We keep being asked for a self-propelled transfer cart by press shops and fabricators: a low, flat battery cart that takes dies and weldments of up to 5 t from hall to hall over bare concrete. No rails, no trailing cable. The operator walks beside it with a radio handset or a plugged-in pendant. A crane sets the loads down. The biggest are 4.8 x 1.8 m, and their weight can sit 400 mm lengthways and 200 mm sideways off the middle. Think 60 carts a year and a build cost under 25,000 euros, so there's no money for big tooling.

The deck can't be higher than 600 mm, and the outside has to stay within 6.2 x 2.3 m. Empty it must weigh under 3.5 t, because it gets craned off a lorry. It has to turn round in a 9 m wide bay. Floors have dips of up to 15 mm, there's a 4% ramp between halls, and it's wet near the doors. Keep 40 mm free under the lowest part on level floor. I want at least 12 m/min, four hours' work on a charge, and a recharge within 10 hours from a 230 V, 16 A socket. Stay with 48 V and 3 kW of installed drive power, because that's what our service people hold spares for. The battery must come out while a load is still on the deck.

Anyone at any corner must be able to stop it, and a software fault mustn't get in the way of that. It should notice someone standing in its path. With the power off it has to hold on the ramp, but we must still be able to tow it.

## Design

**What the cart has to survive**

- The empty cart is estimated at 3.0 t, so 8.0 t rolls. I take 1.5 for the impact of landing a load.
- I allow the load's centre 500 mm along and 250 mm across. A drive wheel then bears an estimated 1.4 to 3.8 t, up to 4.1 t with the front axle at its stop. A front wheel bears 1.9 t, or 2.5 t swung sideways.
- At 3% rolling resistance, each of two driven wheels needs 8000 x 9.81 x 0.03 x 0.16 / 2 = 188 N m. Starting up the 4% ramp at 0.2 m/s² needs 8000 x (9.81 x 0.07 + 0.2) x 0.16 / 2 = 567 N m.

**Turning 5.5 m of deck in a 9 m bay**

1. *Two driven wheels steer by their speeds, with two castors in front.* A steered front axle with 45° of lock would sweep a circle of over 11 m. Opposed drive wheels turn the cart about the middle of their axle.
2. *The drive axle stands 1070 mm behind the deck's middle.* The far corner then sweeps √(3820² + 950²) = 3936 mm, a 7.9 m circle. An axle 2200 behind the middle would need 10.1 m.
3. *Tail wheels catch the long rear overhang.* About 1.2 t of the empty cart rests on the castors, so 1.2 x 3.03 / 1.68, a little over 2.1 t, on the very rear end tips it. Two bought rigid castors then catch it. They run 68 mm clear, because the ramp's foot takes 1330 x 0.04 = 53 mm.

**Four wheels on a floor that isn't flat**

4. *Both castors hang on a rocker.* Its ±2.1° gives 550 x sin 2.1° = 20 mm at each swivel. Without it, frame twist would have to follow a 15 mm dip and could unload a drive wheel that steers. One central castor would also follow the floor, but it would bear 3.8 t and nothing would catch a load landed on a front corner. Polyurethane springs resist the rocker's swing, and two bars stop it.
5. *Slewing rings carry the swivels.* A trail of 240 mm makes 24.5 kN x 0.24 = 5.9 kN m, which a four-point ring can take in one bearing, if its maker rates it for 5.9 x 1.5 = 8.8 kN m with the impact. The castor treads are crowned so that they swivel on a small patch.

**Pulling 8 t with 3 kW**

6. *Each drive wheel has a 1.5 kW, 1500 rpm motor and a 97:1 helical-bevel reducer.* That gives 9.55 x 97 x 0.94 = 870 N m and 15.5 m/min. Swinging loaded castors round from rest on the ramp is the worst case, estimated at 1200 N m and still to be tested. The controllers stop at 1500 N m and the reducer is rated at 1550.
7. *The wheel runs between two spherical roller bearings in a welded yoke.* At 4.1 t the shaft sees 40.2 kN x 169 / 4 = 1.7 kN m, about 120 MPa at the wheel's keyway, or 180 MPa with the impact. Overhung 60 mm from the reducer, half the wheel's width, the 50 mm shaft would see 2.4 kN m, about 225 MPa before any impact, and the reducer's bearings would carry the cart. The bearings align themselves, so the cheeks are bored singly. The reducer hangs on the shaft, and a rubber-bushed arm takes 1500 / 0.15 = 10 kN.
8. *A spring-applied brake sits on each motor.* It holds 14 x 97 = 1358 N m, or 8.5 kN at the floor. The ramp pulls with 3.1 kN on both together. A latching hand release frees it for towing.

**Staying under 600 mm and 3.5 t**

9. *Drive wheels are 320 mm across.* They pass 18 mm under the main beams. A 400 mm wheel under the same beams would put the deck at 610 mm.
10. *Two 180 x 100 x 10 tubes carry a 12 mm deck, all S235.* With the whole load landed at mid-span, 1.5 x 49 kN x 3270 / 8 = 30 kN m per beam, about 140 MPa without help from the deck. With its centre 250 mm across, one beam bears two thirds of it and sees 187 MPa; S235 yields at 235. A 20 mm deck would add 644 kg and break the mass limit.
11. *A steel guard surrounds each reducer.* The case is 52 mm above the floor. The guard is at 50 mm and hangs from the frame, so a knock does not reach the shaft.

**Energy, switches and stops**

12. *Sixteen 200 Ah LiFePO4 cells give 10.2 kWh.* Two hours at the rated 3.7 kW and two of level travel at 0.95 kW use 9.3 kWh. The cells weigh 64 kg. Their tray slides out like a drawer through a hatch in the left side, onto a pallet truck.
13. *The control box is recessed in the right side.* Its switch panel is wired on the bench. The door beside it is plain, and only an earth wire goes with it.
14. *The stop loop has two channels and a safety relay.* A stop button at each corner, one on the panel, the radio, the pendant and both brake-release switches lie in it. Opening it drops both contactors and cuts the current that holds the brakes open, whatever the PLC does.
15. *Motor, brake, encoder and battery cables end in keyed plugs.* The left motor's leads cross the cart through welded guides. Leads to the ends lie in the open right sill.

**Making 60 a year without big tools**

- Frame, yokes, rocker, forks, guards: laser-cut plate and sawn sections, welded. The frame's seats are tapped and the drives' dowel holes reamed after welding, and the swivels' seats are milled then too.
- Skirts, box, battery trough and lid: laser-cut DC01, flat or folded.
- Wheel cores: cast steel from sand. Drive and castor cores share one raw shape, so one pattern serves 240 castings a year. Draft is 5°. Polyurethane treads are cured on the cores.
- Shafts, housings, caps, axles, lifting sockets: turned. The drive shaft is 42CrMo4 with ground seats.
- Stop-button housings: printed PA12, since 240 a year do not pay for a mould.
- Bought: motors, reducers, brakes, encoders, bearings, slewing rings, tail wheels, cells, switchgear.

**Order of assembly**

1. Weld the frame on the deck, lying face down. Tap and ream the seats, paint, press in the dowels.
2. Build each drive on the bench and bolt it under its seat, followed by its guard and tail wheel.
3. Build the castors and bolt them to the rocker. Push the pivot blocks home along the pin, then bolt them under the frame.
4. Wire box and panel on the bench. Fit box, charger and junction boxes, and plug in the cables.
5. Close the battery, slide it in, bolt it and plug it in.
6. Fit stops, lamps and detectors to the skirts, and screw the skirts on.

For service the cart is jacked under the main beams. With a drive skirt off, the bearing cap comes away and the wheel nut lies open, because the sills stop 230 mm either side of the axle.

**Check against the brief**

- Payload 5 t: the beams hold, 187 of 235 MPa. The ratings of treads and slewing rings and the shaft's fatigue at its keyway have still to be worked out; to be tested loaded.
- Load 4.8 x 1.8 m: met, deck 5.5 x 2.0 m with 50 mm corner cuts.
- Off-centre load: met, zone 500 and 250 mm for 400 and 200.
- Deck height: met, 530 of 600 mm.
- Outside: 5575 x 2028 mm over tow lugs, screw heads and stop buttons. The limits leave the bumpers 350 mm beyond each end of the deck and 150 beyond each side; to be checked against the stopping distance.
- Mass: 3.0 t estimated, without bumpers and props; to be weighed with them.
- Turning in 9 m: met, 7.9 m, or 2 x √(4170² + 1150²) = 8.7 m with bumpers that fill the 6.2 x 2.3 m.
- Dips of 15 mm: met, 20 mm.
- Ramp of 4%: met for straight travel, with 567 of 870 N m and, at 1.4 t on a wheel, a friction of 0.26 out of 0.3 in the wet. The tail wheels clear its foot by 15 mm if the floor has no dip there. A 15 mm dip under the drive wheels lowers the tail wheels by 15 x 4600 / 3270 = 21 mm, so the ramp is missed there until they are set at least 10 mm higher. Starting there with the castors turned is to be tested. Kinks above about 5% must be eased.
- Wet floor: to be tested. Swinging the castors round uses an estimated friction of 0.24 out of 0.3 on the level. The ramp adds 1.6 kN a wheel, or 0.14 at 1.15 t, and the light wheel slips: missed there, unless the buyer agrees to a rough coating.
- Floor clearance: met, 50 mm for 40.
- Speed: met, 15.5 m/min for 12.
- 48 V and 3 kW: met, 2 x 1.5 kW.
- Radio or pendant: receiver, selector and pendant socket are on the cart; handset and pendant are still to be chosen.
- Four hours: to be tested. The duty above leaves 0.9 kWh; at rated power throughout, a charge lasts only 2.8 h. The real duty has to be asked of the buyer; a heavier one, or cells aged by over 9%, would need a bigger pack.
- Recharge: 200 Ah / 25 A = 8 h plus the taper; to be tested.
- Battery out under load: met, the lid's screws pass 5 mm under the main beam, and the rails sag with the frame.
- Stops at every corner, independent of software: met, but the corner buttons sit only 248 mm above the floor, so one has to stoop. ISO 13850 asks for 600 to 1700 mm, so raised buttons have still to be added.
- Holding on the ramp: met, 17 kN of braking, or 4.2 t x 9.81 x 0.3 = 12 kN of wet grip, against 3.1 kN.
- Towing: not met until there is a drawbar. The hand releases free both drives, and two lugs on the front end take a rigid drawbar, because a rope cannot hold the cart back on the ramp once its brakes are latched open. The bar is still to be drawn: a 1.5 m A-frame on two 25 mm pins, which keep it in line with the cart. It is coupled before the brakes are released. Starting up the ramp pulls with 8000 x (9.81 x 0.07 + 0.2) = 7.1 kN. Swinging the castors round adds an estimated 9 kN to one lug, which then bears 13 kN, about 19 MPa beside its hole. The lugs reach 70 mm out and stay inside the circle that the corners sweep. Towing must stay under 15.5 m/min, where the wheels already drive the motors at their rated 1500 rpm.
- Noticing people: missed in part. One detector at each end watches a single beam, so the operator must watch the way. A pressure-sensitive bumper in the stop loop has to span each end, clear of lamp and detector, and wrap its corners, where a shin can then work it too. It must be deeper than the stopping distance, which lengthens the cart, and still stand out past the tow lugs when it is pressed. The stopping distance, the bumper's fixing and its way into the stop loop have still to be worked out, since all six sockets of each junction box are taken. The PLC slows every turn until no corner of the deck moves faster than in straight travel, 15.5 m/min. In a turn about one standing wheel a front corner would otherwise swing √(3820² + 1800²) / 1700 = 2.5 times as fast as the other wheel rolls, at over 38 m/min. In turns on the spot the PLC holds the drive wheels to 3.3 m/min: a front corner swings 3936 / 850 = 4.6 times as fast as they, 850 mm from the middle, roll, and so does 15 m/min.
- Craning: met. Four sockets run right through deck and main beams, are welded at both ends and take bought M24 swivel eyes. With slings at 45° and only two opposite eyes bearing, each carries 3.5 / (2 x cos 45°) = 2.5 t, so they are to be rated 3 t or more at that angle. They come out before a load lands. The eyes under the side rails, where no hook or shackle stands upright, only lash the cart down on the lorry.
- Cost: not costed; the parts list must be priced against the 25,000 euros. Laser-cut and sawn parts, one casting pattern, printed housings and catalogue drives serve it.

Still open: more than 2.1 t on the very rear end sets the cart on its tail wheels, and more than about 1.3 t on a front corner of the empty deck leans it onto the rocker's stop. Loads must land in their zone, with feet clear of the ends. Since the rear end can sink 68 x 1.68 / 1.33 = 86 mm, a screw-down prop near each deck corner has to stand on the floor while a load lands or leaves, and keep the stop loop open until it is raised. It must not lift the wheels, because the beams would then span some 5.2 m and see 187 x 5.2 / 3.27 = 297 MPa. This steadying is missed: the props' spindles, their brackets on the frame and their switches' way into the stop loop have still to be worked out. The model below lacks the props, the bumpers, the raised stop buttons and the higher tail wheels, and no cart should be built from it before all of them are in.

design.py (build123d, millimetres) builds the pieces and their assembly, and ends with product, the parts list, where each made piece names the folder of its shop programs. Its other words: bodies: what moves as one, the first standing still; joins: how the copies of a body hold; joints: a tree, each at 0 in the pose drawn; stops: copies that meet at the end of a range; couples: gears, screws, belts and cables; rolls: how it runs on the floor; cables: drawn only; order: each copy with the way it comes from, and how far; show: about six seconds of the product at work; along: threaded on before the wire is fixed; bends: pressed aside as the other moves; carries: the load of its use; yearly: how many are made in a year; spec: the ratings, loads, sizes and flows of such a product; drives: what moves each axis; tools: tool points with their payload; unit: two parts of one bought reducer or screw. Part 1 of 4:

FILE: design.py
"""Battery trackless transfer cart, 5 t: two driven wheels that steer by their speeds, and two castors on a sprung rocker.

Forward is -y, so +x is the cart's left. Of paired copies the left or the front one comes first.
"""

import math

from build123d import *


# ---- Body
LENGTH, WIDTH, HEIGHT = 5500, 2000, 530
CORNER, CORNER_W, CORNER_T, CORNER_LAND = 50, 70, 6, 0.35
DECK_T, PLATE_T, RIB_T, SHEET_T = 12, 20, 10, 3
RAIL = (100, 50, 6)  # channel: back, legs, wall
SKIRT_Z, SEAM_GAP = 90, 2
HALF_L, HALF_W, CORNER_H = LENGTH / 2, WIDTH / 2, HEIGHT - SKIRT_Z
DECK_L, DECK_W = LENGTH - 2 * CORNER, WIDTH - 2 * CORNER
UNDER_Z, RAIL_Z = HEIGHT - DECK_T, HEIGHT - RAIL[0]

# ---- Skirts and their fittings
SEAMS = (-DECK_L / 2, -1135, 510, 2155, DECK_L / 2)
SCREW_EDGE, TOP_SCREW_Z, LOW_SCREW_Z = 15, 410, 120
LUG_Y, LUG_NOTCH = 1880, (230, 120)
LUG_Z, LUG_EYE, LUG_EYE_D, LUG_NOSE_R = 365, (958, 398), 36, 18
STOP_Y, STOP_Z = 2515, 248
STOP_FLANGE, STOP_FLANGE_T, STOP_POCKET, STOP_DEPTH, STOP_WALL, STOP_FLOOR, STOP_PITCH = 118, 6, 70, 18, 3, 5, 94
VENT_YS, VENT_Z, VENT_R, VENT_SLIT, VENT_BRIDGE = (-1470, 1070), 275, 133, 6, 14
VENT_HEAD, VENT_SHOULDER, VENT_TOP = 306, 40, 88
VENT_EYE_D, VENT_BAND, VENT_WINDOW = 60, (75, 96), (76, 34)
LAMP_X, LAMP_SCREW_Z, LAMP_WINDOW, LAMP_PLATE_H = 668, 201, (82, 68), 38
SENSOR_X, SENSOR_SCREW_Z, SENSOR_WINDOW, SENSOR_PLATE_H = -632, 245, (68, 40), 26
TAG_T, TAG_PITCH = 1.5, 44
END_SCREW_XS = (435, -480)
LOW_SCREW_YS = (-1920, -390, 50, 810, 1680)
LUG_TAB_YS = tuple(end * LUG_Y + way * 155 for end in (-1, 1) for way in (-1, 1))
BRACKET_W, BRACKET_RISE, BRACKET_DROP, BRACKET_REACH, BRACKET_SEAT = 64, 19, 14, 72, 40
SILL, TAB_L = (60, 30, 6), 40  # channel behind the skirts
HATCH, HATCH_GAP, HATCH_REST_YS = (SEAMS[1] + SILL[0] / 2, SEAMS[2] - SILL[0] / 2), 5, (-730, 80)
WHEEL_BAY = tuple(VENT_YS[1] + way * 230 for way in (-1, 1))  # the sills stop short of the drive wheels

# ---- Axles
WHEEL_D, WHEEL_W, TRACK, DRIVE_Y = 320, 120, 1700, VENT_YS[1]
CASTOR_D, CASTOR_X, CASTOR_Y, TRAIL, CROWN = 300, 550, -2200, 240, 8
AXLE_Z, CASTOR_Z = WHEEL_D / 2, CASTOR_D / 2
CORE_D, RIM_D, HUB_D, WEB_T, CORE_DRAFT, CORE_FILLET = 252, 216, 110, 24, 5, 10
CHEEK_IN = WHEEL_W / 2 + 10
CHEEK_OUT = CHEEK_IN + PLATE_T
TAIL_WHEEL_Y, TAIL_WHEEL, TAIL_AXLE_D = 2400, (200, 80), 35  # anti-tip wheels
TAIL_FORK_H, TAIL_LEG_T, TAIL_PLATE, TAIL_PLATE_T, TAIL_BOLTS = 245, 12, (200, 160), 16, (160, 120)

# ---- Drive; sizes along the axle run outward from the wheel's middle
RATIO, MOTOR_RPM = 97, 1500
YOKE, YOKE_WINDOW, SEAT_WINDOW_L, YOKE_BOLTS, DOWEL_D = (440, 210), (200, 132), 130, (380, 76), 16
DOWEL_L, DOWEL_PROUD = 32, 14
DOWEL_SEAT_D, DOWEL_SLOT_L, DOWEL_SEAT_DEPTH, DOWEL_DRAIN_D = DOWEL_D + 0.1, 20, DOWEL_PROUD + 2, 12
CHEEK_L, CHEEK_DROP, CHEEK_SHOULDER, CHEEK_BORE = 320, 85, 90, 100
CHEEK_WAIST, NIPPLE_FLAT, HOUSING_PORT = 112, 32, 83
DRIVE_BEARING = (50, 90, 23)  # 22210: bore, outside, width
DRIVE_SEAL = (65, 80, 8)  # DIN 3760
JOURNAL_D, BEARING_IN = DRIVE_BEARING[0] + 0.01, 73  # k6
BEARING_OUT = BEARING_IN + DRIVE_BEARING[2]
LOCATING_RING, END_PLAY, FLOAT = (81, DRIVE_BEARING[1], 3.5), 0.1, 1.5  # the outer bearing locates the shaft, the inner one floats
HOUSING_SHOULDER = BEARING_IN - LOCATING_RING[2]
HOUSING_D, HOUSING_IN, HOUSING_OUT, HOUSING_PCD = 146, HOUSING_SHOULDER - DRIVE_SEAL[2], 100, 126
CAP_T, CAP_DOME, CAP_RECESS = 8, 5, 9
WHEEL_SEAT_D, WHEEL_KEY = 55, (100, 16, 10, 6)  # DIN 6885 A: length, width, height, depth in the shaft
REDUCER_SEAT_D, REDUCER_KEY = 50, (200, 14, 9, 5.5)
WHEEL_FIT_D, REDUCER_FIT_D = WHEEL_SEAT_D + 0.06, REDUCER_SEAT_D - 0.02  # H7/s6, pressed; H7/g6
KEY_ROOM, LEAD_IN, WELD_PLAY = 0.3, 0.8, 0.3
WHEEL_NUT, AXLE_NUT = (45, 65), (40, 58)  # KMK 9 and KMK 8: thread, outside
NUT_PITCH, NUT_RELIEF, NUT_T = 1.5, (2.4, 4), 11  # relief: under the thread's diameter, width
JOURNAL_IN, SEAT_OUT, JOURNAL_OUT = 1 - BEARING_OUT, WHEEL_W / 2 - 1, BEARING_OUT - NUT_RELIEF[1]
REDUCER_U, REDUCER_W, REDUCER_HUB, REDUCER_PCD = -260, 200, 210, 142
SHAFT_IN, SHAFT_OUT, SHAFT_TAP, SHAFT_DRILL, SHAFT_CENTRE = REDUCER_U - REDUCER_HUB // 2 + 1, 107, 40, 48, 18
WASHER_D, WASHER_T = 68, 8
ARM_REACH, ARM_ANGLE, ARM_TAP, TORQUE_PIN_D, TORQUE_PIN_L = 150, 35, 24, 40, 85
ARM_EYE, ARM_BUSH_L, ARM_BUSH_SQUEEZE = (70, 80, 56), 50, 1.5  # tube: bore, outside, length
MOTOR_FACE, MOTOR_RISE = 280, 31
MOTOR_FLANGE, MOTOR_FLANGE_T, MOTOR_SPIGOT, MOTOR_PCD, MOTOR_SHAFT, MOTOR_SHAFT_L = 200, 12, 130, 165, 24, 50  # IEC 90 B5
MOTOR_L, BRAKE_L, ENCODER_L, TAIL_D, BRAKE_PCD, ENCODER_PCD = 230, 55, 32, 15, 112, 70
BRAKE_D, BRAKE_HUB, BRAKE_KEY, BRAKE_LEVER, BRAKE_TURN = 130, (35, 20), (18, 5, 5, 3), 360, 80
RELEASE_SWITCH, RELEASE_SWITCH_Y = (30, 40, 20), 80

# ---- Guards round the reducers; sizes run from the middle of each reducer's shaft
GUARD_Z, GUARD_CHORD, GUARD_REACH, GUARD_LEG, GUARD_GAP = 50, 68, 300, (90, 60), 243  # leg: width below and above
GUARD_BAR, GUARD_FOOT, GUARD_BOLT_EDGE, GUARD_PITCH, GUARD_HOLE = (30, 50), (70, 80), 20, 36, 12

# ---- Rocker and castors
PIVOT_Z, PIVOT_D, ROCK = 263, 70, 2.1
PIVOT_BEARING, PIVOT_RING_W, PIVOT_BALL_D = (50, 75, 35), 28, 66  # GE 50: bore, outside, width; the outer ring's width; the sphere
PIVOT_BLOCK, PIVOT_BOLT_XS, PIVOT_SEAT = (240, 100, 40), (-100, -60, 60, 100), (300, 80)
PIVOT_FIT_D = PIVOT_BEARING[1] - 0.02  # M7
BLOCK_IN = 216  # from the rocker's middle to each block's inner face
BLOCK_MIDDLE, PIVOT_MIDDLE = BLOCK_IN + PIVOT_BLOCK[2] / 2, BLOCK_IN + PIVOT_RING_W / 2
PIN_SHOULDER, PIN_TIP = PIVOT_MIDDLE - PIVOT_BEARING[2] / 2, PIVOT_MIDDLE + PIVOT_BEARING[2] / 2 + 2.5
SEAT_T, PILOT_H, PILOT_PLAY = 25, 3, 0.2  # plates that are faced or tapped after welding
PAD_L, PAD, PAD_Z = 270, 280, 380
PAD_TOP = PAD_Z - PILOT_H + SEAT_T
STOP_BAR = (150, 20)
BELLY_Z, ARM_Z = 195, 358
WEB_RISE = (UNDER_Z - STOP_BAR[1] - PIVOT_Z) * math.cos(math.radians(ROCK)) - (CASTOR_X + STOP_BAR[0] / 2) * math.sin(math.radians(ROCK))
SPRING_D, SPRING_FREE, SPRING_STUD_L = 63, 100, 20  # 4 longer than its room
KEEPER, KEEPER_T, KEEPER_BITE, KEEPER_PITCH, KEEPER_EDGE = (70, 32), 6, 6, 40, 19
KEEPER_SLOT, PIN_END = KEEPER_T + 0.4, 16
GREASE_D, GREASE_CROSS_D, GREASE_PAST, NIPPLE_TAP, NIPPLE_CENTRE = 9, 5, 4, 10, 11.5
AXLE_OUTLET, AXLE_END = -20, -CHEEK_OUT - NUT_T - 2
SLEW, SLEW_H, SLEW_STEP = (143, 196, 249), 34, 4  # bore, raceway, outside
SLEW_PCDS, SLEW_SCREWS, SLEW_TAP, SLEW_BALL, SLEW_GRIP = (165, 227), 12, 20, 12, 19
FORK_TOP = 220
FORK_Z = PAD_Z - SLEW_H + PILOT_H - SEAT_T
CASTOR_BEARING = (40, 80, 19.75)  # 30208
CASTOR_SHOULDER, CASTOR_BORE = 28, 70
CASTOR_SEAL = (50, 80, 8)  # DIN 3760
AXLE_HEAD_D, CONE_OUT, AXLE_FLOAT, AXLE_THREAD_L = CASTOR_SEAL[0], CASTOR_SHOULDER + CASTOR_BEARING[2], 1, NUT_T + 4

# ---- Beams
BEAM, BEAM_X = (100, 180, 10), 750  # tube: width, height, wall
CROSS, OUTRIGGER, WELD_VENT_D = (140, 60, 8), (80, 45, 6), 9  # channels
BEAM_Z, BEAM_OUT, SPAN = UNDER_Z - BEAM[1], BEAM_X + BEAM[0] / 2, 2 * BEAM_X - BEAM[0]
GUSSET_Y, SEAT_W, YOKE_Z = 145, 260, BEAM_Z - 2 * PLATE_T
BOLSTER_REACH, MOTOR_X = 270, TRACK / 2 + REDUCER_U
BOLSTER_YS = [y + way * off for y, off in ((CASTOR_Y, BLOCK_MIDDLE), (DRIVE_Y, BOLSTER_REACH)) for way in (-1, 1)]
CROSS_YS, CHARGER_BEAM_Y, BATTERY_Y, BATTERY_BEAMS = (-1550, -1140, 1800, 2250), 310, -460, 540
JUNCTION_Y = 2610
GUIDE, GUIDE_L = (60, 60, 3), 40
LIFT_SOCKET_D, LIFT_TAP = 50, (24, 45)  # for M24 swivel eyes: thread, its depth
TOW_X, TOW_H, TOW_REACH, TOW_EYE = 200, 60, 70, (42, 26)  # eye: distance from the end rail, bore

# ---- Battery
CELL, CELLS_IN_ROW, POLE_PITCH, POLE_H = (54, 174, 200), 8, 123, 7
FOAM_T, GASKET_T = 3, 2  # closed-cell EPDM, free and squeezed
PAD_T, PAD_H, SIDE_PAD_T, ROW_GAP = 3, CELL[2], 6, 5
CELL_PITCH = CELL[0] + GASKET_T
LINK_W, LINK_T, LINK_BOW, LINK_HOLE = 20, 2, (14, 10), 7.5  # bow: width, rise
TRAY_X, TRAY_Z, TRAY_L, TRAY_H, TRAY_BRIM, TRAY_END = 500, 92, 680, 232, 520, 335
THRUST_T, PRESSURE_T, CLAMP_GAP, CLAMP_PITCH, CLAMP_SCREW_L = 8, 6, 14, 100, 30
ROW_L, TRAY_W = CELLS_IN_ROW * CELL_PITCH - GASKET_T, 2 * CELL[1] + 3 * ROW_GAP
PRESSURE_X = TRAY_END - THRUST_T - CLAMP_GAP - PRESSURE_T
PACK_X, ROW_Y, CELL_Z = PRESSURE_X - GASKET_T - ROW_L / 2, (CELL[1] + ROW_GAP) / 2, SHEET_T + PAD_T
POLE_Z, SOCKET_Z, BREATHER_AT = CELL_Z + CELL[2] + POLE_H, 150, (120, 40)
GASKET_SPACER, POLE_WASHER = (5.3, 9, GASKET_T), (6.4, 12, 0.5)
STUD_L, STUD_HOLE = 16, {4: 4.2, 6: 6.2}
LID_Z, LID_W, LID_LIP, LID_SCREW_Y, LID_SCREW_XS = TRAY_H + GASKET_T, 440, 20, 207, (-310, -155, 0, 155, 310)
HOLD_DOWN = (30, LID_Z - CELL_Z - CELL[2] + 4, 390)  # 4 higher than its room
TRAY_RAIL, TRAY_RAIL_Y, RAIL_HANGER_XS, TRAY_LUG_H, TRAY_LUG_T, RAIL_TAP, RAIL_DRILL = (40, 30), 245, (240, 640), 40, 6, 22, 28
RAIL_TOP = TRAY_H - SHEET_T
BMS, BMS_AT = (100, 120, 30), (-240, 90)  # width, height, depth; place
FUSE, FUSE_AT = (100, 40, 30), (-240, -90)
CHARGER, CHARGER_X, JUNCTION = (300, 90, 70), -250, (100, 100, 60)
BREATHER_D, SOCKET_PITCH, SOCKET_RISE = 25, 30, 35
LEAD_PLUG, MOTOR_PLUG = (12, 10, 15, 42), (36, 16, 44, 75)  # thread, its length; outside, length

# ---- Control box; x runs along its back, y up and z out through its door
BOX, BOX_T, BOX_BRIM, BOX_LIP, BOX_Y, BOX_Z = (1380, 224, 140), 2, 35, 24, -310, 290
BOX_FRONT, SWITCH_PANEL_L = (BOX[0] + 2 * BOX_BRIM, BOX[1] + 2 * BOX_LIP), 330
DOOR, DOOR_AT = (BOX_FRONT[0] - SWITCH_PANEL_L, BOX_FRONT[1]), (SWITCH_PANEL_L / 2, 0)
SWITCH_PANEL, SWITCH_PANEL_AT = (SWITCH_PANEL_L - SEAM_GAP, BOX_FRONT[1]), (-(DOOR[0] + SEAM_GAP) / 2, 0)
JAMB_X, JAMB_W = SWITCH_PANEL_L - BOX_FRONT[0] / 2, 60
GEAR_PLATE, GEAR_PLATE_AT, GEAR_T = (1044, 220), (160, 0), 6
LIP_SCREW_XS, LIP_SCREW_RISE, BRIM_SCREW_PITCH = (-575, -345, -115, 115, 345, 575), 16, 160
GEAR_Z, DOOR_Z = BOX_T + GEAR_T, BOX[2] + GASKET_T
BOX_HANGER, BOX_HANGER_L, BOX_HANGER_RISE = (60, 10), 280, 50
BOX_BOLTS = [(x, y) for x in (-345, 665) for y in (-60, 25)]
EAR_T, BUTTON_HOLE, INSERT_D, INSERT_PITCH, CLINCH_HOLE = 5, 22.4, 52, 68, 6.4
O_RING, O_RING_GROOVE = (55, 2), 1.55
CONTROLLER, CONTROLLER_ATS = (110, 130, 50), ((-125, 32), (-5, 32))
PHASE_STUDS, CONTROLLER_SOCKETS = [(x, -22) for x in (-30, 0, 30)], [(x, 20) for x in (-25, 25)]  # U, V, W; CAN, encoder
CONTACTOR, CONTACTOR_ATS = (60, 70, 50), ((-295, 62), (-225, 62))
MINUS_POST, MINUS_POST_AT = (30, 30, 50), (-210, -20)
FUSE_BLOCK, FUSE_BLOCK_AT = (40, 50, 32), (-305, -30)
RESISTOR, RESISTOR_AT = (30, 50, 16), (-255, -30)
CONVERTER, CONVERTER_AT = (80, 120, 38), (105, 35)
TERMINAL_BLOCK, TERMINAL_BLOCK_AT = (45, 100, 32), (180, 30)
SAFETY_RELAY, SAFETY_RELAY_AT = (56, 100, 55), (238, 30)
PLC, PLC_AT = (110, 100, 55), (495, 30)
RADIO, RADIO_AT = (80, 120, 45), (602, 35)
PLUS_Y, MINUS_Y, FEED_Y, STUD_H = 85, MINUS_POST_AT[1], 39, 18
BOARD, BOARD_T, BOARD_AT, BOARD_SPACER, SPACER_STUD_L = (150, 100), 1.6, (350, 30), 10, 5
PLUGS = {"supply": (-52, 40), "contactor": (-33, 40), "safety": (-10.5, 40), "plc": (33.5, 40),
         "left brake": (-52, -40), "right brake": (-33, -40), "rear trunk": (3, -40), "front trunk": (45, -40)}
PANEL_COLUMNS = (-473, -559, -645)
ISOLATOR_AT, METER_AT, INLET_AT = [(x, -62) for x in PANEL_COLUMNS]
KEY_AT, PILOT_AT, SELECTOR_AT, PENDANT_AT = [(x, 8) for x in (-469, -529, -589, -649)]
RESET_AT, PANEL_STOP_AT, AERIAL_AT = [(x, 72) for x in PANEL_COLUMNS]
INLET_NECK, PENDANT_NECK, NECK_THREAD_L = (52, 18), (24, 16), 9  # thread, height
EARTH_AT, DOOR_EARTH_AT, PANEL_EARTH_AT, FRAME_EARTH_AT = (-335, -80), (-300, -70), (-602, 45), (BOX_BOLTS[0][0], -18)
BOX_EARTHS = {name: (-660 + 40 * k, -60) for k, name in enumerate(("supply", "panel", "charger", "door", "frame", "gear plate"))}
EARTH_H, EARTH_STUD_L, EARTH_TAP, EARTH_WASHER_T, EARTH_LUG_T, EARTH_LUG_L = 14, 6.2, 10, 0.7, 1, 22
GLAND_Y, GLAND_D, GLAND_PITCH, GLAND_HOLE = -95, 20, 1.5, 20.5
GLANDS = {"mains": -290, "plus": -250, "minus": -210, "charge": -170, "left motor": -125, "left encoder": -90, "earth": -50, "right motor": -5,
          "right encoder": 30, "left release": 75, "data": 120, "rear stops": 165, "front stops": 200, "right release": 240,
          "left brake": 285, "right brake": 320, "rear trunk": 355, "front trunk": 395}

CLEARANCE = {3: 3.2, 4: 4.5, 5: 6, 6: 6.6, 8: 9, 10: 11, 12: 13.5, 16: 17.5}
EX, EY, EZ = Vector(1, 0, 0), Vector(0, 1, 0), Vector(0, 0, 1)
SIDES, ENDS = (1, -1), (-1, 1)
CUT, STANDING = Mode.SUBTRACT, (Align.CENTER, Align.MIN)


# ---- Hole patterns

def bolt_circle(pcd, count):
    angles = [math.tau * (k + 0.5) / count for k in range(count)]
    return [(pcd / 2 * math.cos(a), pcd / 2 * math.sin(a)) for a in angles]


def corners(across, up):
    return [(i * across / 2, j * up / 2) for i in (-1, 1) for j in (-1, 1)]


def pair(pitch, y=0):
    return [(-pitch / 2, y), (pitch / 2, y)]


def shifted(points, *centres):
    return [(x + cx, y + cy) for cx, cy in centres for x, y in points]


def ears(unit):
    return [(0, way * (unit[1] / 2 + 6)) for way in (-1, 1)]


def keeper_holes(pin_d):
    """Under the axle, on the side that its load does not press on, as DIN 15058 asks."""
    return pair(KEEPER_PITCH, -(pin_d / 2 - KEEPER_BITE + KEEPER_EDGE))


SEAM_SCREW_YS = [y for a, b in zip(SEAMS, SEAMS[1:]) for y in (a + SCREW_EDGE, b - SCREW_EDGE)]
SILL_YS = sorted([*SEAM_SCREW_YS, *LOW_SCREW_YS])
SILL_XS = sorted([*END_SCREW_XS, *(side * x for side in SIDES for x in (SCREW_EDGE, DECK_W / 2 - SCREW_EDGE))])
POST_YS = [SEAMS[0] + SILL[0] / 2, *SEAMS[1:-1], SEAMS[-1] - SILL[0] / 2, WHEEL_BAY[0] - SILL[0] / 2, WHEEL_BAY[1] + SILL[0] / 2]
POST_L = RAIL_Z - SKIRT_Z - SILL[0]
TAB_YS = {1: (*LUG_TAB_YS, 1125, -340), -1: (*LUG_TAB_YS, 1125)}
SIDE_SCREWS = {side: [(y, TOP_SCREW_Z) for y in (*SEAM_SCREW_YS, *TAB_YS[side])] + [(y, LOW_SCREW_Z) for y in SILL_YS] for side in SIDES}
END_SCREWS = [(x, z) for x in SILL_XS for z in (TOP_SCREW_Z, LOW_SCREW_Z)]
TORQUE_PIN_AT = (ARM_REACH * math.cos(math.radians(ARM_ANGLE)), ARM_REACH * math.sin(math.radians(ARM_ANGLE)))
PIVOT_BOLTS = [(x, 0) for x in PIVOT_BOLT_XS]
INNER_RING_HOLES, OUTER_RING_HOLES = (bolt_circle(pcd, SLEW_SCREWS) for pcd in SLEW_PCDS)
PAD_FIXTURE, FORK_FIXTURE, YOKE_FIXTURE = corners(230, 230), bolt_circle(110, 6), corners(280, 80)  # for the screws of the milling fixture
ARM_HOLES = bolt_circle(REDUCER_PCD, 8)
SHIELD_HOLES = bolt_circle(BRAKE_PCD, 9)  # the motor's end shield takes the brake with its lever to either side
YOKE_DOWELS = pair(YOKE_BOLTS[0])
GUARD_FEET, FOOT_HOLES = corners(2 * (BEAM_X - MOTOR_X), 2 * BOLSTER_REACH), [(0, y) for y, _ in pair(GUARD_PITCH)]
GUARD_BOLTS = shifted(FOOT_HOLES, *GUARD_FEET)
CHEEK_PORT = Location((CHEEK_WAIST, 0, PLATE_T / 2), (0, 90, 0))
DETECTOR_HOLES = [(-20, -20), (20, 20)]
LID_SCREWS = [(x, end * LID_SCREW_Y) for end in ENDS for x in LID_SCREW_XS]
CLAMP_SCREWS = shifted(corners(2 * ROW_Y, CLAMP_PITCH), (0, PAD_T + PAD_H / 2))
TRAY_STUDS = shifted(ears(BMS), BMS_AT) + shifted(ears(FUSE), FUSE_AT)
JUNCTION_SCREW_YS = [end * JUNCTION_Y + y for end in ENDS for _, y in ears(JUNCTION)]
CHARGER_HOLES = corners(CHARGER[0] + 20, CHARGER[1] - 20)
CONTROLLER_HOLES = corners(CONTROLLER[0] - 16, CONTROLLER[1] + 12)
GEAR_UNITS = (*[(CONTACTOR, place) for place in CONTACTOR_ATS], (MINUS_POST, MINUS_POST_AT), (FUSE_BLOCK, FUSE_BLOCK_AT), (RESISTOR, RESISTOR_AT),
              (CONVERTER, CONVERTER_AT), (TERMINAL_BLOCK, TERMINAL_BLOCK_AT), (SAFETY_RELAY, SAFETY_RELAY_AT), (PLC, PLC_AT), (RADIO, RADIO_AT))
GEAR_SCREWS = shifted(CONTROLLER_HOLES, *CONTROLLER_ATS) + [p for unit, place in GEAR_UNITS for p in shifted(ears(unit), place)]
BOARD_HOLES = corners(BOARD[0] - 12, BOARD[1] - 12)
BRIM_SCREWS = corners(BOX_FRONT[0] - 2 * SCREW_EDGE, BRIM_SCREW_PITCH)
JAMB_SCREWS = shifted(corners(2 * SCREW_EDGE, BRIM_SCREW_PITCH), (JAMB_X, 0))
LIP_SCREWS = [(x, way * (BOX[1] / 2 + LIP_SCREW_RISE)) for way in (1, -1) for x in LIP_SCREW_XS]
FRONT_SCREWS = JAMB_SCREWS + BRIM_SCREWS + LIP_SCREWS
PANEL_SCREWS, DOOR_SCREWS = [p for p in FRONT_SCREWS if p[0] < JAMB_X], [p for p in FRONT_SCREWS if p[0] > JAMB_X]
PANEL_BUTTONS = [KEY_AT, PANEL_STOP_AT, RESET_AT, SELECTOR_AT, PILOT_AT, PENDANT_AT, AERIAL_AT]
PANEL_INSERTS = [ISOLATOR_AT, METER_AT, INLET_AT]
INSERT_STUDS = shifted(pair(INSERT_PITCH), *PANEL_INSERTS)


# ---- Features that many pieces share

def disc(d, z0, z1, mode=Mode.ADD, points=((0, 0),)):
    """A round boss or bore between two heights."""
    with Locations(*[(x, y, (z0 + z1) / 2) for x, y in points]):
        Cylinder(d / 2, abs(z1 - z0), mode=mode)


def block(width, height, z0, z1, mode=Mode.ADD, points=((0, 0),), radius=0):
    """A rectangular boss or pocket between two heights."""
    with BuildSketch(Plane.XY.offset(z0)) as outline:
        with Locations(*points):
            Rectangle(width, height)
        if radius:
            fillet(outline.vertices(), radius)
    extrude(outline.sketch, z1 - z0, mode=mode)


def hexagon(flats, z0, z1, mode=Mode.ADD):
    with BuildSketch(Plane.XY.offset(z0)) as outline:
        RegularPolygon(flats / 2, 6, major_radius=False)
    extrude(outline.sketch, z1 - z0, mode=mode)


def holes(points, d):
    """Through holes along z."""
    with Locations(*points):
        Hole(d / 2)


def side_holes(points, d, y0, y1):
    """Holes along y, at points (x, z)."""
    with Locations(*[(x, (y0 + y1) / 2, z) for x, z in points]):
        Cylinder(d / 2, abs(y1 - y0), rotation=(90, 0, 0), mode=CUT)


def centre_hole(mouth, z, way):
    """A 60 degree centre in the end of a shaft; way is the direction along z that leads into it."""
    with Locations(Plane((0, 0, z), z_dir=EZ * way)):
        Cone(mouth / 2, 0, mouth / 2 * math.sqrt(3), align=(Align.CENTER, Align.CENTER, Align.MIN), mode=CUT)


def rims(piece, *rounds):
    """The circular edges about z, given as (diameter, height)."""
    circles = piece.edges().filter_by(GeomType.CIRCLE)
    return [e for e in circles for d, z in rounds if abs(2 * e.radius - d) < 0.2 and (e.arc_center - EZ * z).length < 0.01]


def channel(size):
    """A channel's section: its back on the x axis, its legs toward +y."""
    back, legs, wall = size
    with BuildSketch() as section:
        Rectangle(back, legs, align=STANDING)
        with Locations((0, wall)):
            Rectangle(back - 2 * wall, legs, align=STANDING, mode=CUT)
    return section.sketch


def tube(size):
    """A cold-formed hollow section, EN 10219."""
    width, height, wall = size
    with BuildSketch() as section:
        RectangleRounded(width, height, 2 * wall)
        RectangleRounded(width - 2 * wall, height - 2 * wall, wall, mode=CUT)
    return section.sketch


def folded(path, thickness):
    """The section in XZ of a sheet folded along a middle line, with an inside radius of one thickness."""
    with BuildSketch(Plane.XZ) as section:
        with BuildLine():
            FilletPolyline(*path, radius=1.5 * thickness)
        trace(line_width=thickness)
    return section.sketch


def hat(width, depth, brim, thickness):
    """The middle line of a trough with two outward brims, from its outside sizes."""
    x, low, high = (width - thickness) / 2, thickness / 2, depth - thickness / 2
    return [(-brim / 2, high), (-x, high), (-x, low), (x, low), (x, high), (brim / 2, high)]


def key_outline(key, shaft_d, z=0):
    """A parallel key's outline on the floor of its seat, on the shaft's +x side."""
    length, width, _, depth = key
    with BuildSketch(Plane.YZ.offset(shaft_d / 2 - depth)) as outline:
        with Locations((0, z)):
            SlotOverall(length, width, rotation=90)
    return outline.sketch


def keyway_top(key, shaft_d):
    return shaft_d / 2 - key[3] + key[2] + KEY_ROOM


def hub_keyway(key, shaft_d, z0, z1):
    top = keyway_top(key, shaft_d)
    block(top, key[1], z0, z1, CUT, [(top / 2, 0)])


TRAY_FOLD = hat(TRAY_W + 2 * SHEET_T, TRAY_H, TRAY_BRIM, SHEET_T)
LID_FOLD = [(way * (TRAY_L / 2 + 1.5 * SHEET_T), z) for way in (-1, 1) for z in (SHEET_T / 2, LID_LIP)[::way]]
LINK_FOLD = [(way * x / 2, LINK_T / 2 + z) for way in (-1, 1) for x, z in (LINK_BOW, (LINK_BOW[0], 0), (CELL_PITCH + LINK_W, 0))[::way]]
BOX_FOLD = hat(BOX[0], BOX[2], BOX_FRONT[0], BOX_T)
COVER_FOLD = [(0, BOX_T / 2), (BOX[2] - BOX_T / 2, BOX_T / 2), (BOX[2] - BOX_T / 2, BOX_LIP)]
BRACKET_FOLD = [(-BRACKET_DROP, SHEET_T / 2), (BRACKET_RISE - SHEET_T / 2, SHEET_T / 2), (BRACKET_RISE - SHEET_T / 2, BRACKET_REACH)]


# ---- Frame

def make_deck():
    with BuildPart() as deck:
        block(DECK_W, DECK_L, 0, DECK_T)
        holes(corners(2 * BEAM_X, 2 * LUG_Y), LIFT_SOCKET_D + WELD_PLAY)
    return deck.part


def make_side_rail():
    with BuildPart() as rail:
        extrude(channel(RAIL), DECK_L / 2, both=True)
    return rail.part


def make_end_rail():
    with BuildPart() as rail:
        extrude(channel(RAIL), DECK_W / 2, both=True)
    return rail.part


def make_corner_post():
    """A strip whose bevelled edges meet the square ends of the rails and sills; its outer face lies on z = 0."""
    with BuildPart() as post:
        block(CORNER_W, CORNER_H, 0, CORNER_T)
        chamfer(post.edges().filter_by(Axis.Y).group_by(Axis.Z)[-1], CORNER_T - CORNER_LAND)
    return post.part


def make_corner_cap():
    leg = CORNER - CORNER_T * math.sqrt(2)
    with BuildPart() as cap:
        with BuildSketch():
            Polygon((0, 0), (leg, 0), (0, leg), align=None)
        extrude(amount=CORNER_T)
    return cap.part


def make_main_beam():
    """Tapped for a junction box near each end, and for a guard."""
    under = -BEAM[1] / 2
    with BuildPart() as beam:
        extrude(tube(BEAM), DECK_L / 2, both=True)
        side_holes([(0, y) for y in JUNCTION_SCREW_YS], 4, under, under + BEAM[2])
        side_holes([(0, DRIVE_Y + y) for x, y in GUARD_BOLTS if x > 0], 10, under, under + BEAM[2])
        side_holes([(0, end * LUG_Y) for end in ENDS], LIFT_SOCKET_D + WELD_PLAY, under, -under)
    return beam.part


def make_beam_cap():
    """Closes a main beam's end from inside."""
    width, height, wall = BEAM
    with BuildPart() as cap:
        block(width - 2 * wall - 0.3, height - 2 * wall - 0.3, -CORNER_T, 0, radius=wall)
    return cap.part


def make_bolster():
    under = -BEAM[1] / 2
    with BuildPart() as bolster:
        extrude(tube(BEAM), SPAN / 2, both=True)
        side_holes([(0, SPAN / 4)], WELD_VENT_D, under, under + BEAM[2])
    return bolster.part


def make_drive_bolster():
    """Tapped for the inner feet of both guards."""
    under = -BEAM[1] / 2
    with BuildPart() as bolster:
        add(make_bolster())
        side_holes(corners(GUARD_PITCH, 2 * (MOTOR_X + GUARD_FEET[0][0])), 10, under, under + BEAM[2])
    return bolster.part


def make_cross_beam():
    with BuildPart() as beam:
        extrude(channel(CROSS), SPAN / 2, both=True)
    return beam.part


def make_charger_beam():
    """Its back is tapped for the charger."""
    with BuildPart() as beam:
        add(make_cross_beam())
        side_holes([(y, CHARGER_X + x) for x, y in CHARGER_HOLES], 6, 0, CROSS[2])
    return beam.part


def make_outrigger():
    """Reaches from the main beam into the side rail."""
    with BuildPart() as outrigger:
        extrude(channel(OUTRIGGER), HALF_W - RAIL[2] - BEAM_OUT)
    return outrigger.part


def make_lifting_socket():
    """Runs through main beam and deck, and is welded at both ends; it is drilled right through, so that it drains."""
    top = HEIGHT - BEAM_Z
    with BuildPart() as socket:
        disc(LIFT_SOCKET_D, 0, top)
        disc(LIFT_TAP[0], top - LIFT_TAP[1], top, CUT)
        Hole(21 / 2)
    return socket.part


def make_tow_gusset():
    """Takes a tow lug's pull from the end rail into deck and bolster; the cables in the rail pass below it."""
    length = HALF_L - RAIL[2] + BOLSTER_YS[0] - BEAM[0] / 2
    with BuildPart() as gusset:
        block(PLATE_T, length, -TOW_H, 0, points=[(0, length / 2)])
    return gusset.part


def make_tow_lug():
    with BuildPart() as lug:
        with BuildSketch() as outline:
            Rectangle(TOW_REACH, TOW_H, align=(Align.MIN, Align.CENTER))
            fillet(outline.vertices().group_by(Axis.X)[-1], LUG_NOSE_R)
        extrude(amount=PLATE_T / 2, both=True)
        holes([(TOW_EYE[0], 0)], TOW_EYE[1])
    return lug.part


def make_lashing_lug():
    tip, rail, low, under = HALF_W - 5 - BEAM_OUT, DECK_W / 2 - BEAM_OUT, LUG_Z - UNDER_Z, RAIL_Z - UNDER_Z
    with BuildPart() as lug:
        with BuildSketch() as outline:
            Polygon((0, 0), (0, low), (tip, low), (tip, under), (rail, under), (rail, 0), align=None)
            fillet(outline.vertices().group_by(Axis.X)[-1], LUG_NOSE_R)
        extrude(amount=PLATE_T / 2, both=True)
        holes([(LUG_EYE[0] - BEAM_OUT, LUG_EYE[1] - UNDER_Z)], LUG_EYE_D)
    return lug.part


def make_drive_seat():
    """Its origin lies over the wheel. Both dowels are pressed into it."""
    with BuildPart() as seat:
        block(YOKE[0], SEAT_W, 0, PLATE_T, points=[(0, SPAN / 2 + SEAT_W / 2 - TRACK / 2)], radius=10)
        block(SEAT_WINDOW_L, YOKE_WINDOW[1], 0, PLATE_T, CUT, radius=12)
        holes(corners(*YOKE_BOLTS), 16)
        holes(YOKE_DOWELS, DOWEL_D)
    return seat.part


def make_seat_gusset():
    tip, rail, shelf = HALF_W - RAIL[2] - BEAM_OUT, DECK_W / 2 - BEAM_OUT, RAIL_Z + RAIL[2] - UNDER_Z
    with BuildPart() as gusset:
        with BuildSketch():
            Polygon((0, 0), (0, -BEAM[1]), (rail - 2, -BEAM[1]), (rail - 2, shelf), (tip, shelf), (tip, 0), align=None)
        extrude(amount=RIB_T / 2, both=True)
    return gusset.part


def make_pivot_seat():
    with BuildPart() as seat:
        block(*PIVOT_SEAT, 0, SEAT_T, radius=10)
        holes(PIVOT_BOLTS, 16)
    return seat.part


def make_tail_seat():
    with BuildPart() as seat:
        block(TAIL_PLATE[0] + 10, TAIL_PLATE[1] + 10, 0, SEAT_T, radius=10)
        holes(corners(*TAIL_BOLTS), 16)
    return seat.part


def make_rocker_stop():
    """A bar from bolster to bolster: the spring bears on it, and both webs of the rocker meet it."""
    half = BLOCK_MIDDLE - BEAM[0] / 2
    with BuildPart() as stop:
        block(*STOP_BAR, -half, half)
    return stop.part


def make_tray_rail():
    """The battery slides on it like a drawer; its end at the hatch is tapped."""
    with BuildPart() as rail:
        block(*TRAY_RAIL, TRAY_LUG_T - TRAY_L, 0)
        disc(10, -RAIL_TAP, 0, CUT)
        disc(8.5, -RAIL_DRILL, 0, CUT)
    return rail.part


def make_rail_hanger():
    """Carries a rail from a battery beam, and guides the tray's brim."""
    with BuildPart() as hanger:
        block(*BOX_HANGER, TRAY_Z + RAIL_TOP - TRAY_RAIL[1] - UNDER_Z + CROSS[0], 0)
    return hanger.part


def side_sill(start, end):
    with BuildPart() as sill:
        extrude(Pos(0, 0, start) * channel(SILL), end - start)
        side_holes([(0, y) for y in SILL_YS if start < y < end], 6, 0, SILL[2])
    return sill.part


def make_side_sill():
    return side_sill(SEAMS[0], WHEEL_BAY[0])


def make_front_sill():
    return side_sill(SEAMS[0], HATCH[0])


def make_hatch_sill():
    """Comes away with the left middle skirt, so that the battery slides out onto a pallet truck."""
    return side_sill(HATCH[0] + HATCH_GAP, HATCH[1] - HATCH_GAP)


def make_short_sill():
    return side_sill(HATCH[1], WHEEL_BAY[0])


def make_rear_sill():
    """Begins behind the drive wheel: with the skirt off, the blind cap comes away and the wheel nut lies open."""
    return side_sill(WHEEL_BAY[1], SEAMS[-1])


def make_end_sill():
    with BuildPart() as sill:
        extrude(channel(SILL), DECK_W / 2, both=True)
        side_holes([(0, x) for x in SILL_XS], 6, 0, SILL[2])
    return sill.part


def make_skirt_post():
    with BuildPart() as post:
        extrude(channel(SILL), -POST_L)
        side_holes(pair(2 * SCREW_EDGE, TOP_SCREW_Z - RAIL_Z), 6, 0, SILL[2])
    return post.part


def make_skirt_tab():
    with BuildPart() as tab:
        extrude(channel(SILL), -TAB_L)
        side_holes([(0, TOP_SCREW_Z - RAIL_Z)], 6, 0, SILL[2])
    return tab.part


def make_box_hanger():
    with BuildPart() as hanger:
        block(*BOX_HANGER, BOX_HANGER_RISE - BOX_HANGER_L / 2, BOX_HANGER_RISE + BOX_HANGER_L / 2)
        side_holes([(0, y) for _, y in BOX_BOLTS[:2]], CLEARANCE[6], -BOX_HANGER[1], BOX_HANGER[1])
        side_holes([(0, FRAME_EARTH_AT[1])], 6, -BOX_HANGER[1], BOX_HANGER[1])
    return hanger.part


def make_cable_guide():
    with BuildPart() as guide:
        extrude(tube(GUIDE), GUIDE_L / 2, both=True)
    return guide.part


# ---- Skirts

def vent_outline(inset):
    r, head, shoulder, top = VENT_R - inset, VENT_HEAD / 2 - inset, VENT_SHOULDER + inset, VENT_TOP - inset
    with BuildSketch() as outline:
        with BuildLine():
            Polyline((r, 0), (r, shoulder), (head, shoulder), (head, top), (-head, top), (-head, shoulder), (-r, shoulder), (-r, 0))
            ThreePointArc((-r, 0), (0, -r), (r, 0))
        make_face()
    return outline.sketch


def side_vent():
    """An eye, two curved slots, a window and a slit round them, broken by three bridges."""
    with BuildSketch() as vent:
        Circle(VENT_BAND[1])
        Circle(VENT_BAND[0], mode=CUT)
        Rectangle(VENT_HEAD, VENT_R, align=STANDING, mode=CUT)
        add(vent_outline(0) - vent_outline(VENT_SLIT))
        with Locations((0, -VENT_R), *pair(VENT_WINDOW[0] + 3 * VENT_BRIDGE, VENT_TOP)):
            Rectangle(VENT_BRIDGE, VENT_R, mode=CUT)
        with Locations((0, VENT_TOP - VENT_WINDOW[1] / 2)):
            Rectangle(*VENT_WINDOW)
        Circle(VENT_EYE_D / 2)
    return vent.sketch


def skirt_blank(start, end, screws):
    """A panel between two seams with its screw holes; x counts from the first seam and y from the floor."""
    block(end - start - SEAM_GAP, RAIL_Z - SKIRT_Z - 1, 0, SHEET_T, points=[((end - start) / 2, (SKIRT_Z + RAIL_Z - 1) / 2)], radius=2)
    holes([(u - start, z) for u, z in screws if start < u < end], 7)


def lug_notch_and_stop(end, start):
    """The openings that the cart's end (-1 or 1) asks of the panel that begins at start."""
    finish = SEAMS[SEAMS.index(start) + 1]
    if start < end * LUG_Y < finish:
        block(LUG_NOTCH[0], 2 * LUG_NOTCH[1], 0, SHEET_T, CUT, [(end * LUG_Y - start, RAIL_Z)], radius=15)
    if start < end * STOP_Y < finish:
        stop, opening = (end * STOP_Y - start, STOP_Z), STOP_POCKET + 2 * STOP_WALL + 1
        block(opening, opening, 0, SHEET_T, CUT, [stop], radius=6)
        holes(shifted(corners(STOP_PITCH, STOP_PITCH), stop), CLEARANCE[4])


def make_front_skirt():
    with BuildPart() as skirt:
        skirt_blank(*SEAMS[0:2], SIDE_SCREWS[1])
        lug_notch_and_stop(-1, SEAMS[0])
        extrude(Pos(VENT_YS[0] - SEAMS[0], VENT_Z) * side_vent(), SHEET_T, dir=EZ, mode=CUT)
    return skirt.part


def make_middle_skirt():
    with BuildPart() as skirt:
        skirt_blank(*SEAMS[1:3], SIDE_SCREWS[1])
    return skirt.part


def make_control_skirt():
    with BuildPart() as skirt:
        skirt_blank(*SEAMS[1:3], SIDE_SCREWS[-1])
        depth = RAIL_Z - SKIRT_Z - SILL[0]  # bay for the control box
        block(BOX_FRONT[0] + 20, 2 * depth, 0, SHEET_T, CUT, [(BOX_Y - SEAMS[1], RAIL_Z)], radius=8)
    return skirt.part


def make_drive_skirt():
    with BuildPart() as skirt:
        skirt_blank(*SEAMS[2:4], SIDE_SCREWS[1])
        lug_notch_and_stop(1, SEAMS[2])
        extrude(Pos(VENT_YS[1] - SEAMS[2], VENT_Z) * side_vent(), SHEET_T, dir=EZ, mode=CUT)
    return skirt.part


def make_rear_skirt():
    with BuildPart() as skirt:
        skirt_blank(*SEAMS[3:5], SIDE_SCREWS[1])
        lug_notch_and_stop(1, SEAMS[3])
    return skirt.part


def end_window(x, screw_z, window, plate_h):
    block(*window, 0, SHEET_T, CUT, [(x, screw_z + (plate_h + window[1]) / 2)], radius=7)
    holes(shifted(pair(TAG_PITCH), (x, screw_z)), CLEARANCE[4])


def make_lamp_skirt():
    with BuildPart() as skirt:
        skirt_blank(0, DECK_W / 2, END_SCREWS)
        end_window(LAMP_X, LAMP_SCREW_Z, LAMP_WINDOW, LAMP_PLATE_H)
    return skirt.part


def make_detector_skirt():
    with BuildPart() as skirt:
        skirt_blank(-DECK_W / 2, 0, END_SCREWS)
        end_window(SENSOR_X + DECK_W / 2, SENSOR_SCREW_Z, SENSOR_WINDOW, SENSOR_PLATE_H)
    return skirt.part


def make_lamp_plate():
    with BuildPart() as plate:
        block(LAMP_WINDOW[0], LAMP_PLATE_H, 0, TAG_T, radius=3)
        holes(pair(TAG_PITCH), CLEARANCE[4])
    return plate.part


def make_detector_plate():
    with BuildPart() as plate:
        block(SENSOR_WINDOW[0], SENSOR_PLATE_H, 0, TAG_T, radius=3)
        holes(pair(TAG_PITCH), CLEARANCE[4])
    return plate.part


def make_end_bracket():
    """A shelf behind the end skirt; it takes either the lamp or the detector."""
    with BuildPart() as bracket:
        extrude(folded(BRACKET_FOLD, SHEET_T), BRACKET_W / 2, both=True)
        holes([(0, y) for y, _ in pair(TAG_PITCH)], CLEARANCE[4])
        with BuildSketch(Plane.YZ):
            with Locations((0, BRACKET_SEAT)):
                Circle(BUTTON_HOLE / 2)
                with Locations(*DETECTOR_HOLES):
                    Circle(CLEARANCE[4] / 2)
        extrude(amount=BRACKET_RISE, mode=CUT)
    return bracket.part


def make_stop_housing():
    """Sinks the button into the skirt; its mushroom stands 8 above the flange, so that a flat palm trips it."""
    outside = STOP_POCKET + 2 * STOP_WALL
    with BuildPart() as housing:
        block(STOP_FLANGE, STOP_FLANGE, 0, STOP_FLANGE_T, radius=8)
        block(outside, outside, -STOP_DEPTH - STOP_FLOOR, 0, radius=8)
        block(STOP_POCKET, STOP_POCKET, -STOP_DEPTH, STOP_FLANGE_T, CUT, radius=5)
        chamfer(housing.faces().sort_by(Axis.Z)[-1].outer_wire().edges(), 3)
        chamfer(housing.faces().sort_by(Axis.Z)[-1].inner_wires()[0].edges(), STOP_FLANGE_T - 1)
        holes(corners(STOP_PITCH, STOP_PITCH), CLEARANCE[4])
        Hole(BUTTON_HOLE / 2)  # IEC 60947-5-1, 22 mm
    return housing.part


# ---- Wheels

def wheel_section(stock=0):
    """Half the section of a core: hub, web and rim, with stock on the faces and the rim."""
    face, lean = WHEEL_W / 2 + stock, math.tan(math.radians(CORE_DRAFT))
    deep, proud = lean * (WHEEL_W - WEB_T) / 2, lean * stock
    with BuildSketch(Plane.XZ) as section:
        Rectangle(CORE_D / 2 + stock, face, align=(Align.MIN, Align.MIN))
        Polygon((HUB_D / 2 - proud, face), (HUB_D / 2 + deep, WEB_T / 2), (RIM_D / 2 - deep, WEB_T / 2), (RIM_D / 2 + proud, face), align=None, mode=CUT)
        fillet(section.vertices().group_by(Axis.Y)[1], CORE_FILLET)
        mirror(about=Plane.XZ)
    return section.sketch


def make_drive_core():
    face = WHEEL_W / 2
    with BuildPart() as core:
        revolve(wheel_section(), Axis.Z)
        Hole(WHEEL_SEAT_D / 2)
        chamfer(rims(core, (WHEEL_SEAT_D, face), (WHEEL_SEAT_D, -face)), 1)
        hub_keyway(WHEEL_KEY, WHEEL_SEAT_D, -face, face)
    return core.part


def make_castor_core():
    face, seat = WHEEL_W / 2, CASTOR_BEARING[1] - 0.04  # P7: the cups turn with the wheel
    with BuildPart() as core:
        revolve(wheel_section(), Axis.Z)
        Hole(CASTOR_BORE / 2)
        for way in (-1, 1):
            disc(seat, way * CASTOR_SHOULDER, way * face, CUT)
        chamfer(rims(core, (seat, face), (seat, -face)), 1)
    return core.part


def make_tread():
    with BuildPart() as tread:
        disc(WHEEL_D, -WHEEL_W / 2, WHEEL_W / 2)
        fillet(tread.edges().filter_by(GeomType.CIRCLE), 6)
        Hole(CORE_D / 2)
    return tread.part


def make_castor_tread():
    """Crowned, so that the loaded castor swivels on a small patch."""
    face, rim, shoulder = WHEEL_W / 2, CORE_D / 2, CASTOR_D / 2 - CROWN
    with BuildPart() as tread:
        with BuildSketch(Plane.XZ) as section:
            with BuildLine():
                Polyline((shoulder, -face), (rim, -face), (rim, face), (shoulder, face))
                ThreePointArc((shoulder, face), (CASTOR_D / 2, 0), (shoulder, -face))
            make_face()
            fillet(section.vertices().group_by(Axis.X)[-1], 6)
        revolve(axis=Axis.Z)
    return tread.part


def make_tail_fork():
    """The bracket and axle of a rigid castor: the axle along z, the top plate toward +y."""
    top, inside = TAIL_FORK_H - TAIL_WHEEL[0] / 2, TAIL_WHEEL[1] / 2 + 5
    under, outside, half = top - TAIL_PLATE_T, inside + TAIL_LEG_T, TAIL_BOLTS[0] / 2 - 22
    with BuildPart() as fork:
        with BuildSketch() as leg:
            Polygon((-half, under), (-TAIL_AXLE_D, -TAIL_AXLE_D), (TAIL_AXLE_D, -TAIL_AXLE_D), (half, under), align=None)
            fillet(leg.vertices().group_by(Axis.Y)[0], 30)
        extrude(amount=outside, both=True)
        block(TAIL_PLATE[0], 2 * under, -inside, inside, CUT)
        with BuildSketch(Plane.XZ.offset(-top)):
            RectangleRounded(*TAIL_PLATE, 12)
        extrude(amount=TAIL_PLATE_T)
        side_holes(corners(*TAIL_BOLTS), CLEARANCE[16], under, top)
        disc(TAIL_AXLE_D, -inside, inside)
        for way in (-1, 1):
            hexagon(36, way * outside, way * (outside + 15))
    return fork.part


def make_tail_wheel():
    d, width = TAIL_WHEEL
    with BuildPart() as wheel:
        Cylinder(d / 2, width)
        fillet(wheel.edges().filter_by(GeomType.CIRCLE), 8)
        Cylinder(TAIL_AXLE_D, width + 9.8)
        Hole(TAIL_AXLE_D / 2 + 0.03)
    return wheel.part


# ---- Drive

def make_yoke_plate():
    """One dowel slips into a round seat and the other into a slot, so their pitch may be 2 off. The seats' floors keep them from dropping out."""
    with BuildPart() as plate:
        block(*YOKE, 0, PLATE_T, radius=15)
        block(*YOKE_WINDOW, 0, PLATE_T, CUT, radius=12)
        holes(corners(*YOKE_BOLTS), CLEARANCE[16])
        holes(YOKE_FIXTURE, CLEARANCE[6])
        with BuildSketch(Plane.XY.offset(PLATE_T)):
            with Locations(YOKE_DOWELS[0]):
                Circle(DOWEL_SEAT_D / 2)
            with Locations(YOKE_DOWELS[1]):
                SlotOverall(DOWEL_SLOT_L, DOWEL_SEAT_D)
        extrude(amount=-DOWEL_SEAT_DEPTH, mode=CUT)
        holes(YOKE_DOWELS, DOWEL_DRAIN_D)
    return plate.part


def make_yoke_cheek():
    """Bored singly and welded in pairs on a mandrel; the bearings align themselves. A nipple in its edge, M10 x 1, feeds the housing."""
    half, top = CHEEK_L / 2, YOKE_Z - AXLE_Z
    edge = [(60, -CHEEK_DROP), (CHEEK_WAIST, -NIPPLE_FLAT / 2), (CHEEK_WAIST, NIPPLE_FLAT / 2), (half, top - CHEEK_SHOULDER), (half, top)]
    with BuildPart() as cheek:
        with BuildSketch() as outline:
            Polygon(*edge, *[(-x, y) for x, y in reversed(edge)], align=None)
            fillet(outline.vertices().group_by(Axis.Y)[0], 50)
        extrude(amount=PLATE_T)
        Hole(CHEEK_BORE / 2)
        chamfer(rims(cheek, (CHEEK_BORE, PLATE_T)), 1)
        holes(bolt_circle(HOUSING_PCD, 4), 10)
        holes(pair(2 * TORQUE_PIN_AT[0], TORQUE_PIN_AT[1]), TORQUE_PIN_D + WELD_PLAY)
        with Locations(CHEEK_PORT):
            CounterBoreHole(GREASE_D / 2, 10 / 2, NIPPLE_TAP, CHEEK_WAIST)
    return cheek.part


def make_torque_pin():
    with BuildPart() as pin:
        disc(TORQUE_PIN_D, 0, TORQUE_PIN_L)
        chamfer(rims(pin, (TORQUE_PIN_D, TORQUE_PIN_L)), 1)
    return pin.part

def make_drive_shaft():
    """The wheel's press fit holds 2200 N m at its loosest, without the key. The reducer's key bears 92 MPa at the peak torque."""
    thread = WHEEL_NUT[0]
    with BuildPart() as shaft:
        disc(REDUCER_FIT_D, SHAFT_IN, JOURNAL_IN)
        disc(JOURNAL_D, JOURNAL_IN, JOURNAL_OUT)
        disc(DRIVE_SEAL[0], -BEARING_IN, -WHEEL_W / 2)
        disc(WHEEL_FIT_D, -WHEEL_W / 2, SEAT_OUT)
        disc(thread - NUT_RELIEF[0], JOURNAL_OUT, BEARING_OUT)
        disc(thread, BEARING_OUT, SHAFT_OUT)  # M45 x 1.5 for a KMK 9 nut
        chamfer(rims(shaft, (REDUCER_FIT_D, SHAFT_IN), (DRIVE_SEAL[0], -BEARING_IN), (WHEEL_FIT_D, SEAT_OUT), (JOURNAL_D, JOURNAL_OUT), (thread, SHAFT_OUT)), 1)
        extrude(key_outline(WHEEL_KEY, WHEEL_SEAT_D), WHEEL_KEY[2], mode=CUT)
        extrude(key_outline(REDUCER_KEY, REDUCER_SEAT_D, REDUCER_U), REDUCER_KEY[2], mode=CUT)
        disc(16, SHAFT_IN, SHAFT_IN + SHAFT_TAP, CUT)
        disc(14, SHAFT_IN, SHAFT_IN + SHAFT_DRILL, CUT)
        centre_hole(SHAFT_CENTRE, SHAFT_IN, 1)
    return shaft.part


def make_bearing_housing():
    """However it is turned, one of its four ports joins the cheek's grease way to the bearing's groove. Spent grease lifts the seal's lip."""
    spigot = CHEEK_BORE - 0.04
    with BuildPart() as housing:
        disc(spigot, HOUSING_IN, CHEEK_OUT)
        disc(HOUSING_D, CHEEK_OUT, HOUSING_OUT)
        disc(DRIVE_SEAL[1], HOUSING_IN, HOUSING_SHOULDER, CUT)
        disc(DRIVE_BEARING[1], HOUSING_SHOULDER, HOUSING_OUT, CUT)
        chamfer(rims(housing, (spigot, HOUSING_IN), (DRIVE_BEARING[1], HOUSING_OUT), (DRIVE_SEAL[1], HOUSING_SHOULDER), (HOUSING_D, HOUSING_OUT)), LEAD_IN)
        disc(CLEARANCE[10], CHEEK_OUT, HOUSING_OUT, CUT, bolt_circle(HOUSING_PCD, 4))
        with Locations((0, 0, HOUSING_PORT)), PolarLocations(CHEEK_BORE / 2, 4):
            Cylinder(GREASE_CROSS_D / 2, PLATE_T, rotation=(0, 90, 0), mode=CUT)
    return housing.part


def cap_blank(play):
    """A flange on z = 0, with a spigot that leaves the bearing's outer ring this play."""
    spigot, tip = DRIVE_BEARING[1] - 0.1, BEARING_OUT + play - HOUSING_OUT
    with BuildPart() as cap:
        disc(HOUSING_D, 0, CAP_T)
        disc(spigot, tip, 0)
        disc(DRIVE_SEAL[1], tip, tip + DRIVE_SEAL[2] + 1, CUT)
        chamfer(rims(cap, (spigot, tip), (DRIVE_SEAL[1], tip), (HOUSING_D, CAP_T)), LEAD_IN)
        holes(bolt_circle(HOUSING_PCD, 4), CLEARANCE[10])
    return cap.part


def make_blind_cap():
    with BuildPart() as cap:
        add(cap_blank(END_PLAY))
        disc(DRIVE_BEARING[1], CAP_T, CAP_T + CAP_DOME)
        disc(DRIVE_SEAL[1], 0, CAP_RECESS, CUT)
        chamfer(rims(cap, (DRIVE_BEARING[1], CAP_T + CAP_DOME)), 1)
    return cap.part


def make_seal_cap():
    with BuildPart() as cap:
        add(cap_blank(FLOAT))
        Hole(DRIVE_SEAL[0] / 2 + 2)
    return cap.part


def spacer(shaft_d, outside, length):
    """A loose ring on a shaft; a lip seal runs on it and comes on over its chamfer."""
    with BuildPart() as ring:
        disc(outside, 0, length)
        Hole(shaft_d / 2 + 0.05)
        chamfer(rims(ring, (outside, length), (shaft_d, length)), LEAD_IN)
    return ring.part


def make_wheel_spacer():
    return spacer(DRIVE_BEARING[0], DRIVE_SEAL[0], BEARING_IN - WHEEL_W / 2)


def make_reducer_spacer():
    return spacer(REDUCER_SEAT_D, DRIVE_SEAL[0], -REDUCER_U - REDUCER_HUB / 2 - BEARING_OUT)


def make_torque_arm():
    hub_r, eye_r = REDUCER_PCD / 2 + 20, ARM_EYE[1] / 2 + 12
    with BuildPart() as arm:
        with BuildSketch():
            Rectangle(ARM_REACH, 2 * eye_r, rotation=ARM_ANGLE, align=(Align.MIN, Align.CENTER))
            Circle(hub_r)
            Circle(OUTPUT_D / 2 + 5, mode=CUT)
            with Locations(TORQUE_PIN_AT):
                Circle(eye_r)
                Circle((ARM_EYE[1] + WELD_PLAY) / 2, mode=CUT)
        extrude(amount=RIB_T)
        holes(ARM_HOLES, CLEARANCE[12])
    return arm.part


def make_arm_eye():
    bore, outside, length = ARM_EYE
    with BuildPart() as eye:
        disc(outside, 0, length)
        Hole(bore / 2)
    return eye.part


def make_arm_bush():
    """Drawn at its free size. It takes the arm's 10 kN without play, at 5 MPa."""
    outside = ARM_EYE[0] + ARM_BUSH_SQUEEZE
    with BuildPart() as bush:
        disc(outside, 0, ARM_BUSH_L)
        Hole((TORQUE_PIN_D - ARM_BUSH_SQUEEZE) / 2)
        chamfer(bush.edges().filter_by(GeomType.CIRCLE), 1.5)
    return bush.part


def make_end_washer():
    with BuildPart() as washer:
        disc(WASHER_D, 0, WASHER_T)
        chamfer(rims(washer, (WASHER_D, WASHER_T)), 1)
        Hole(CLEARANCE[16] / 2)
    return washer.part
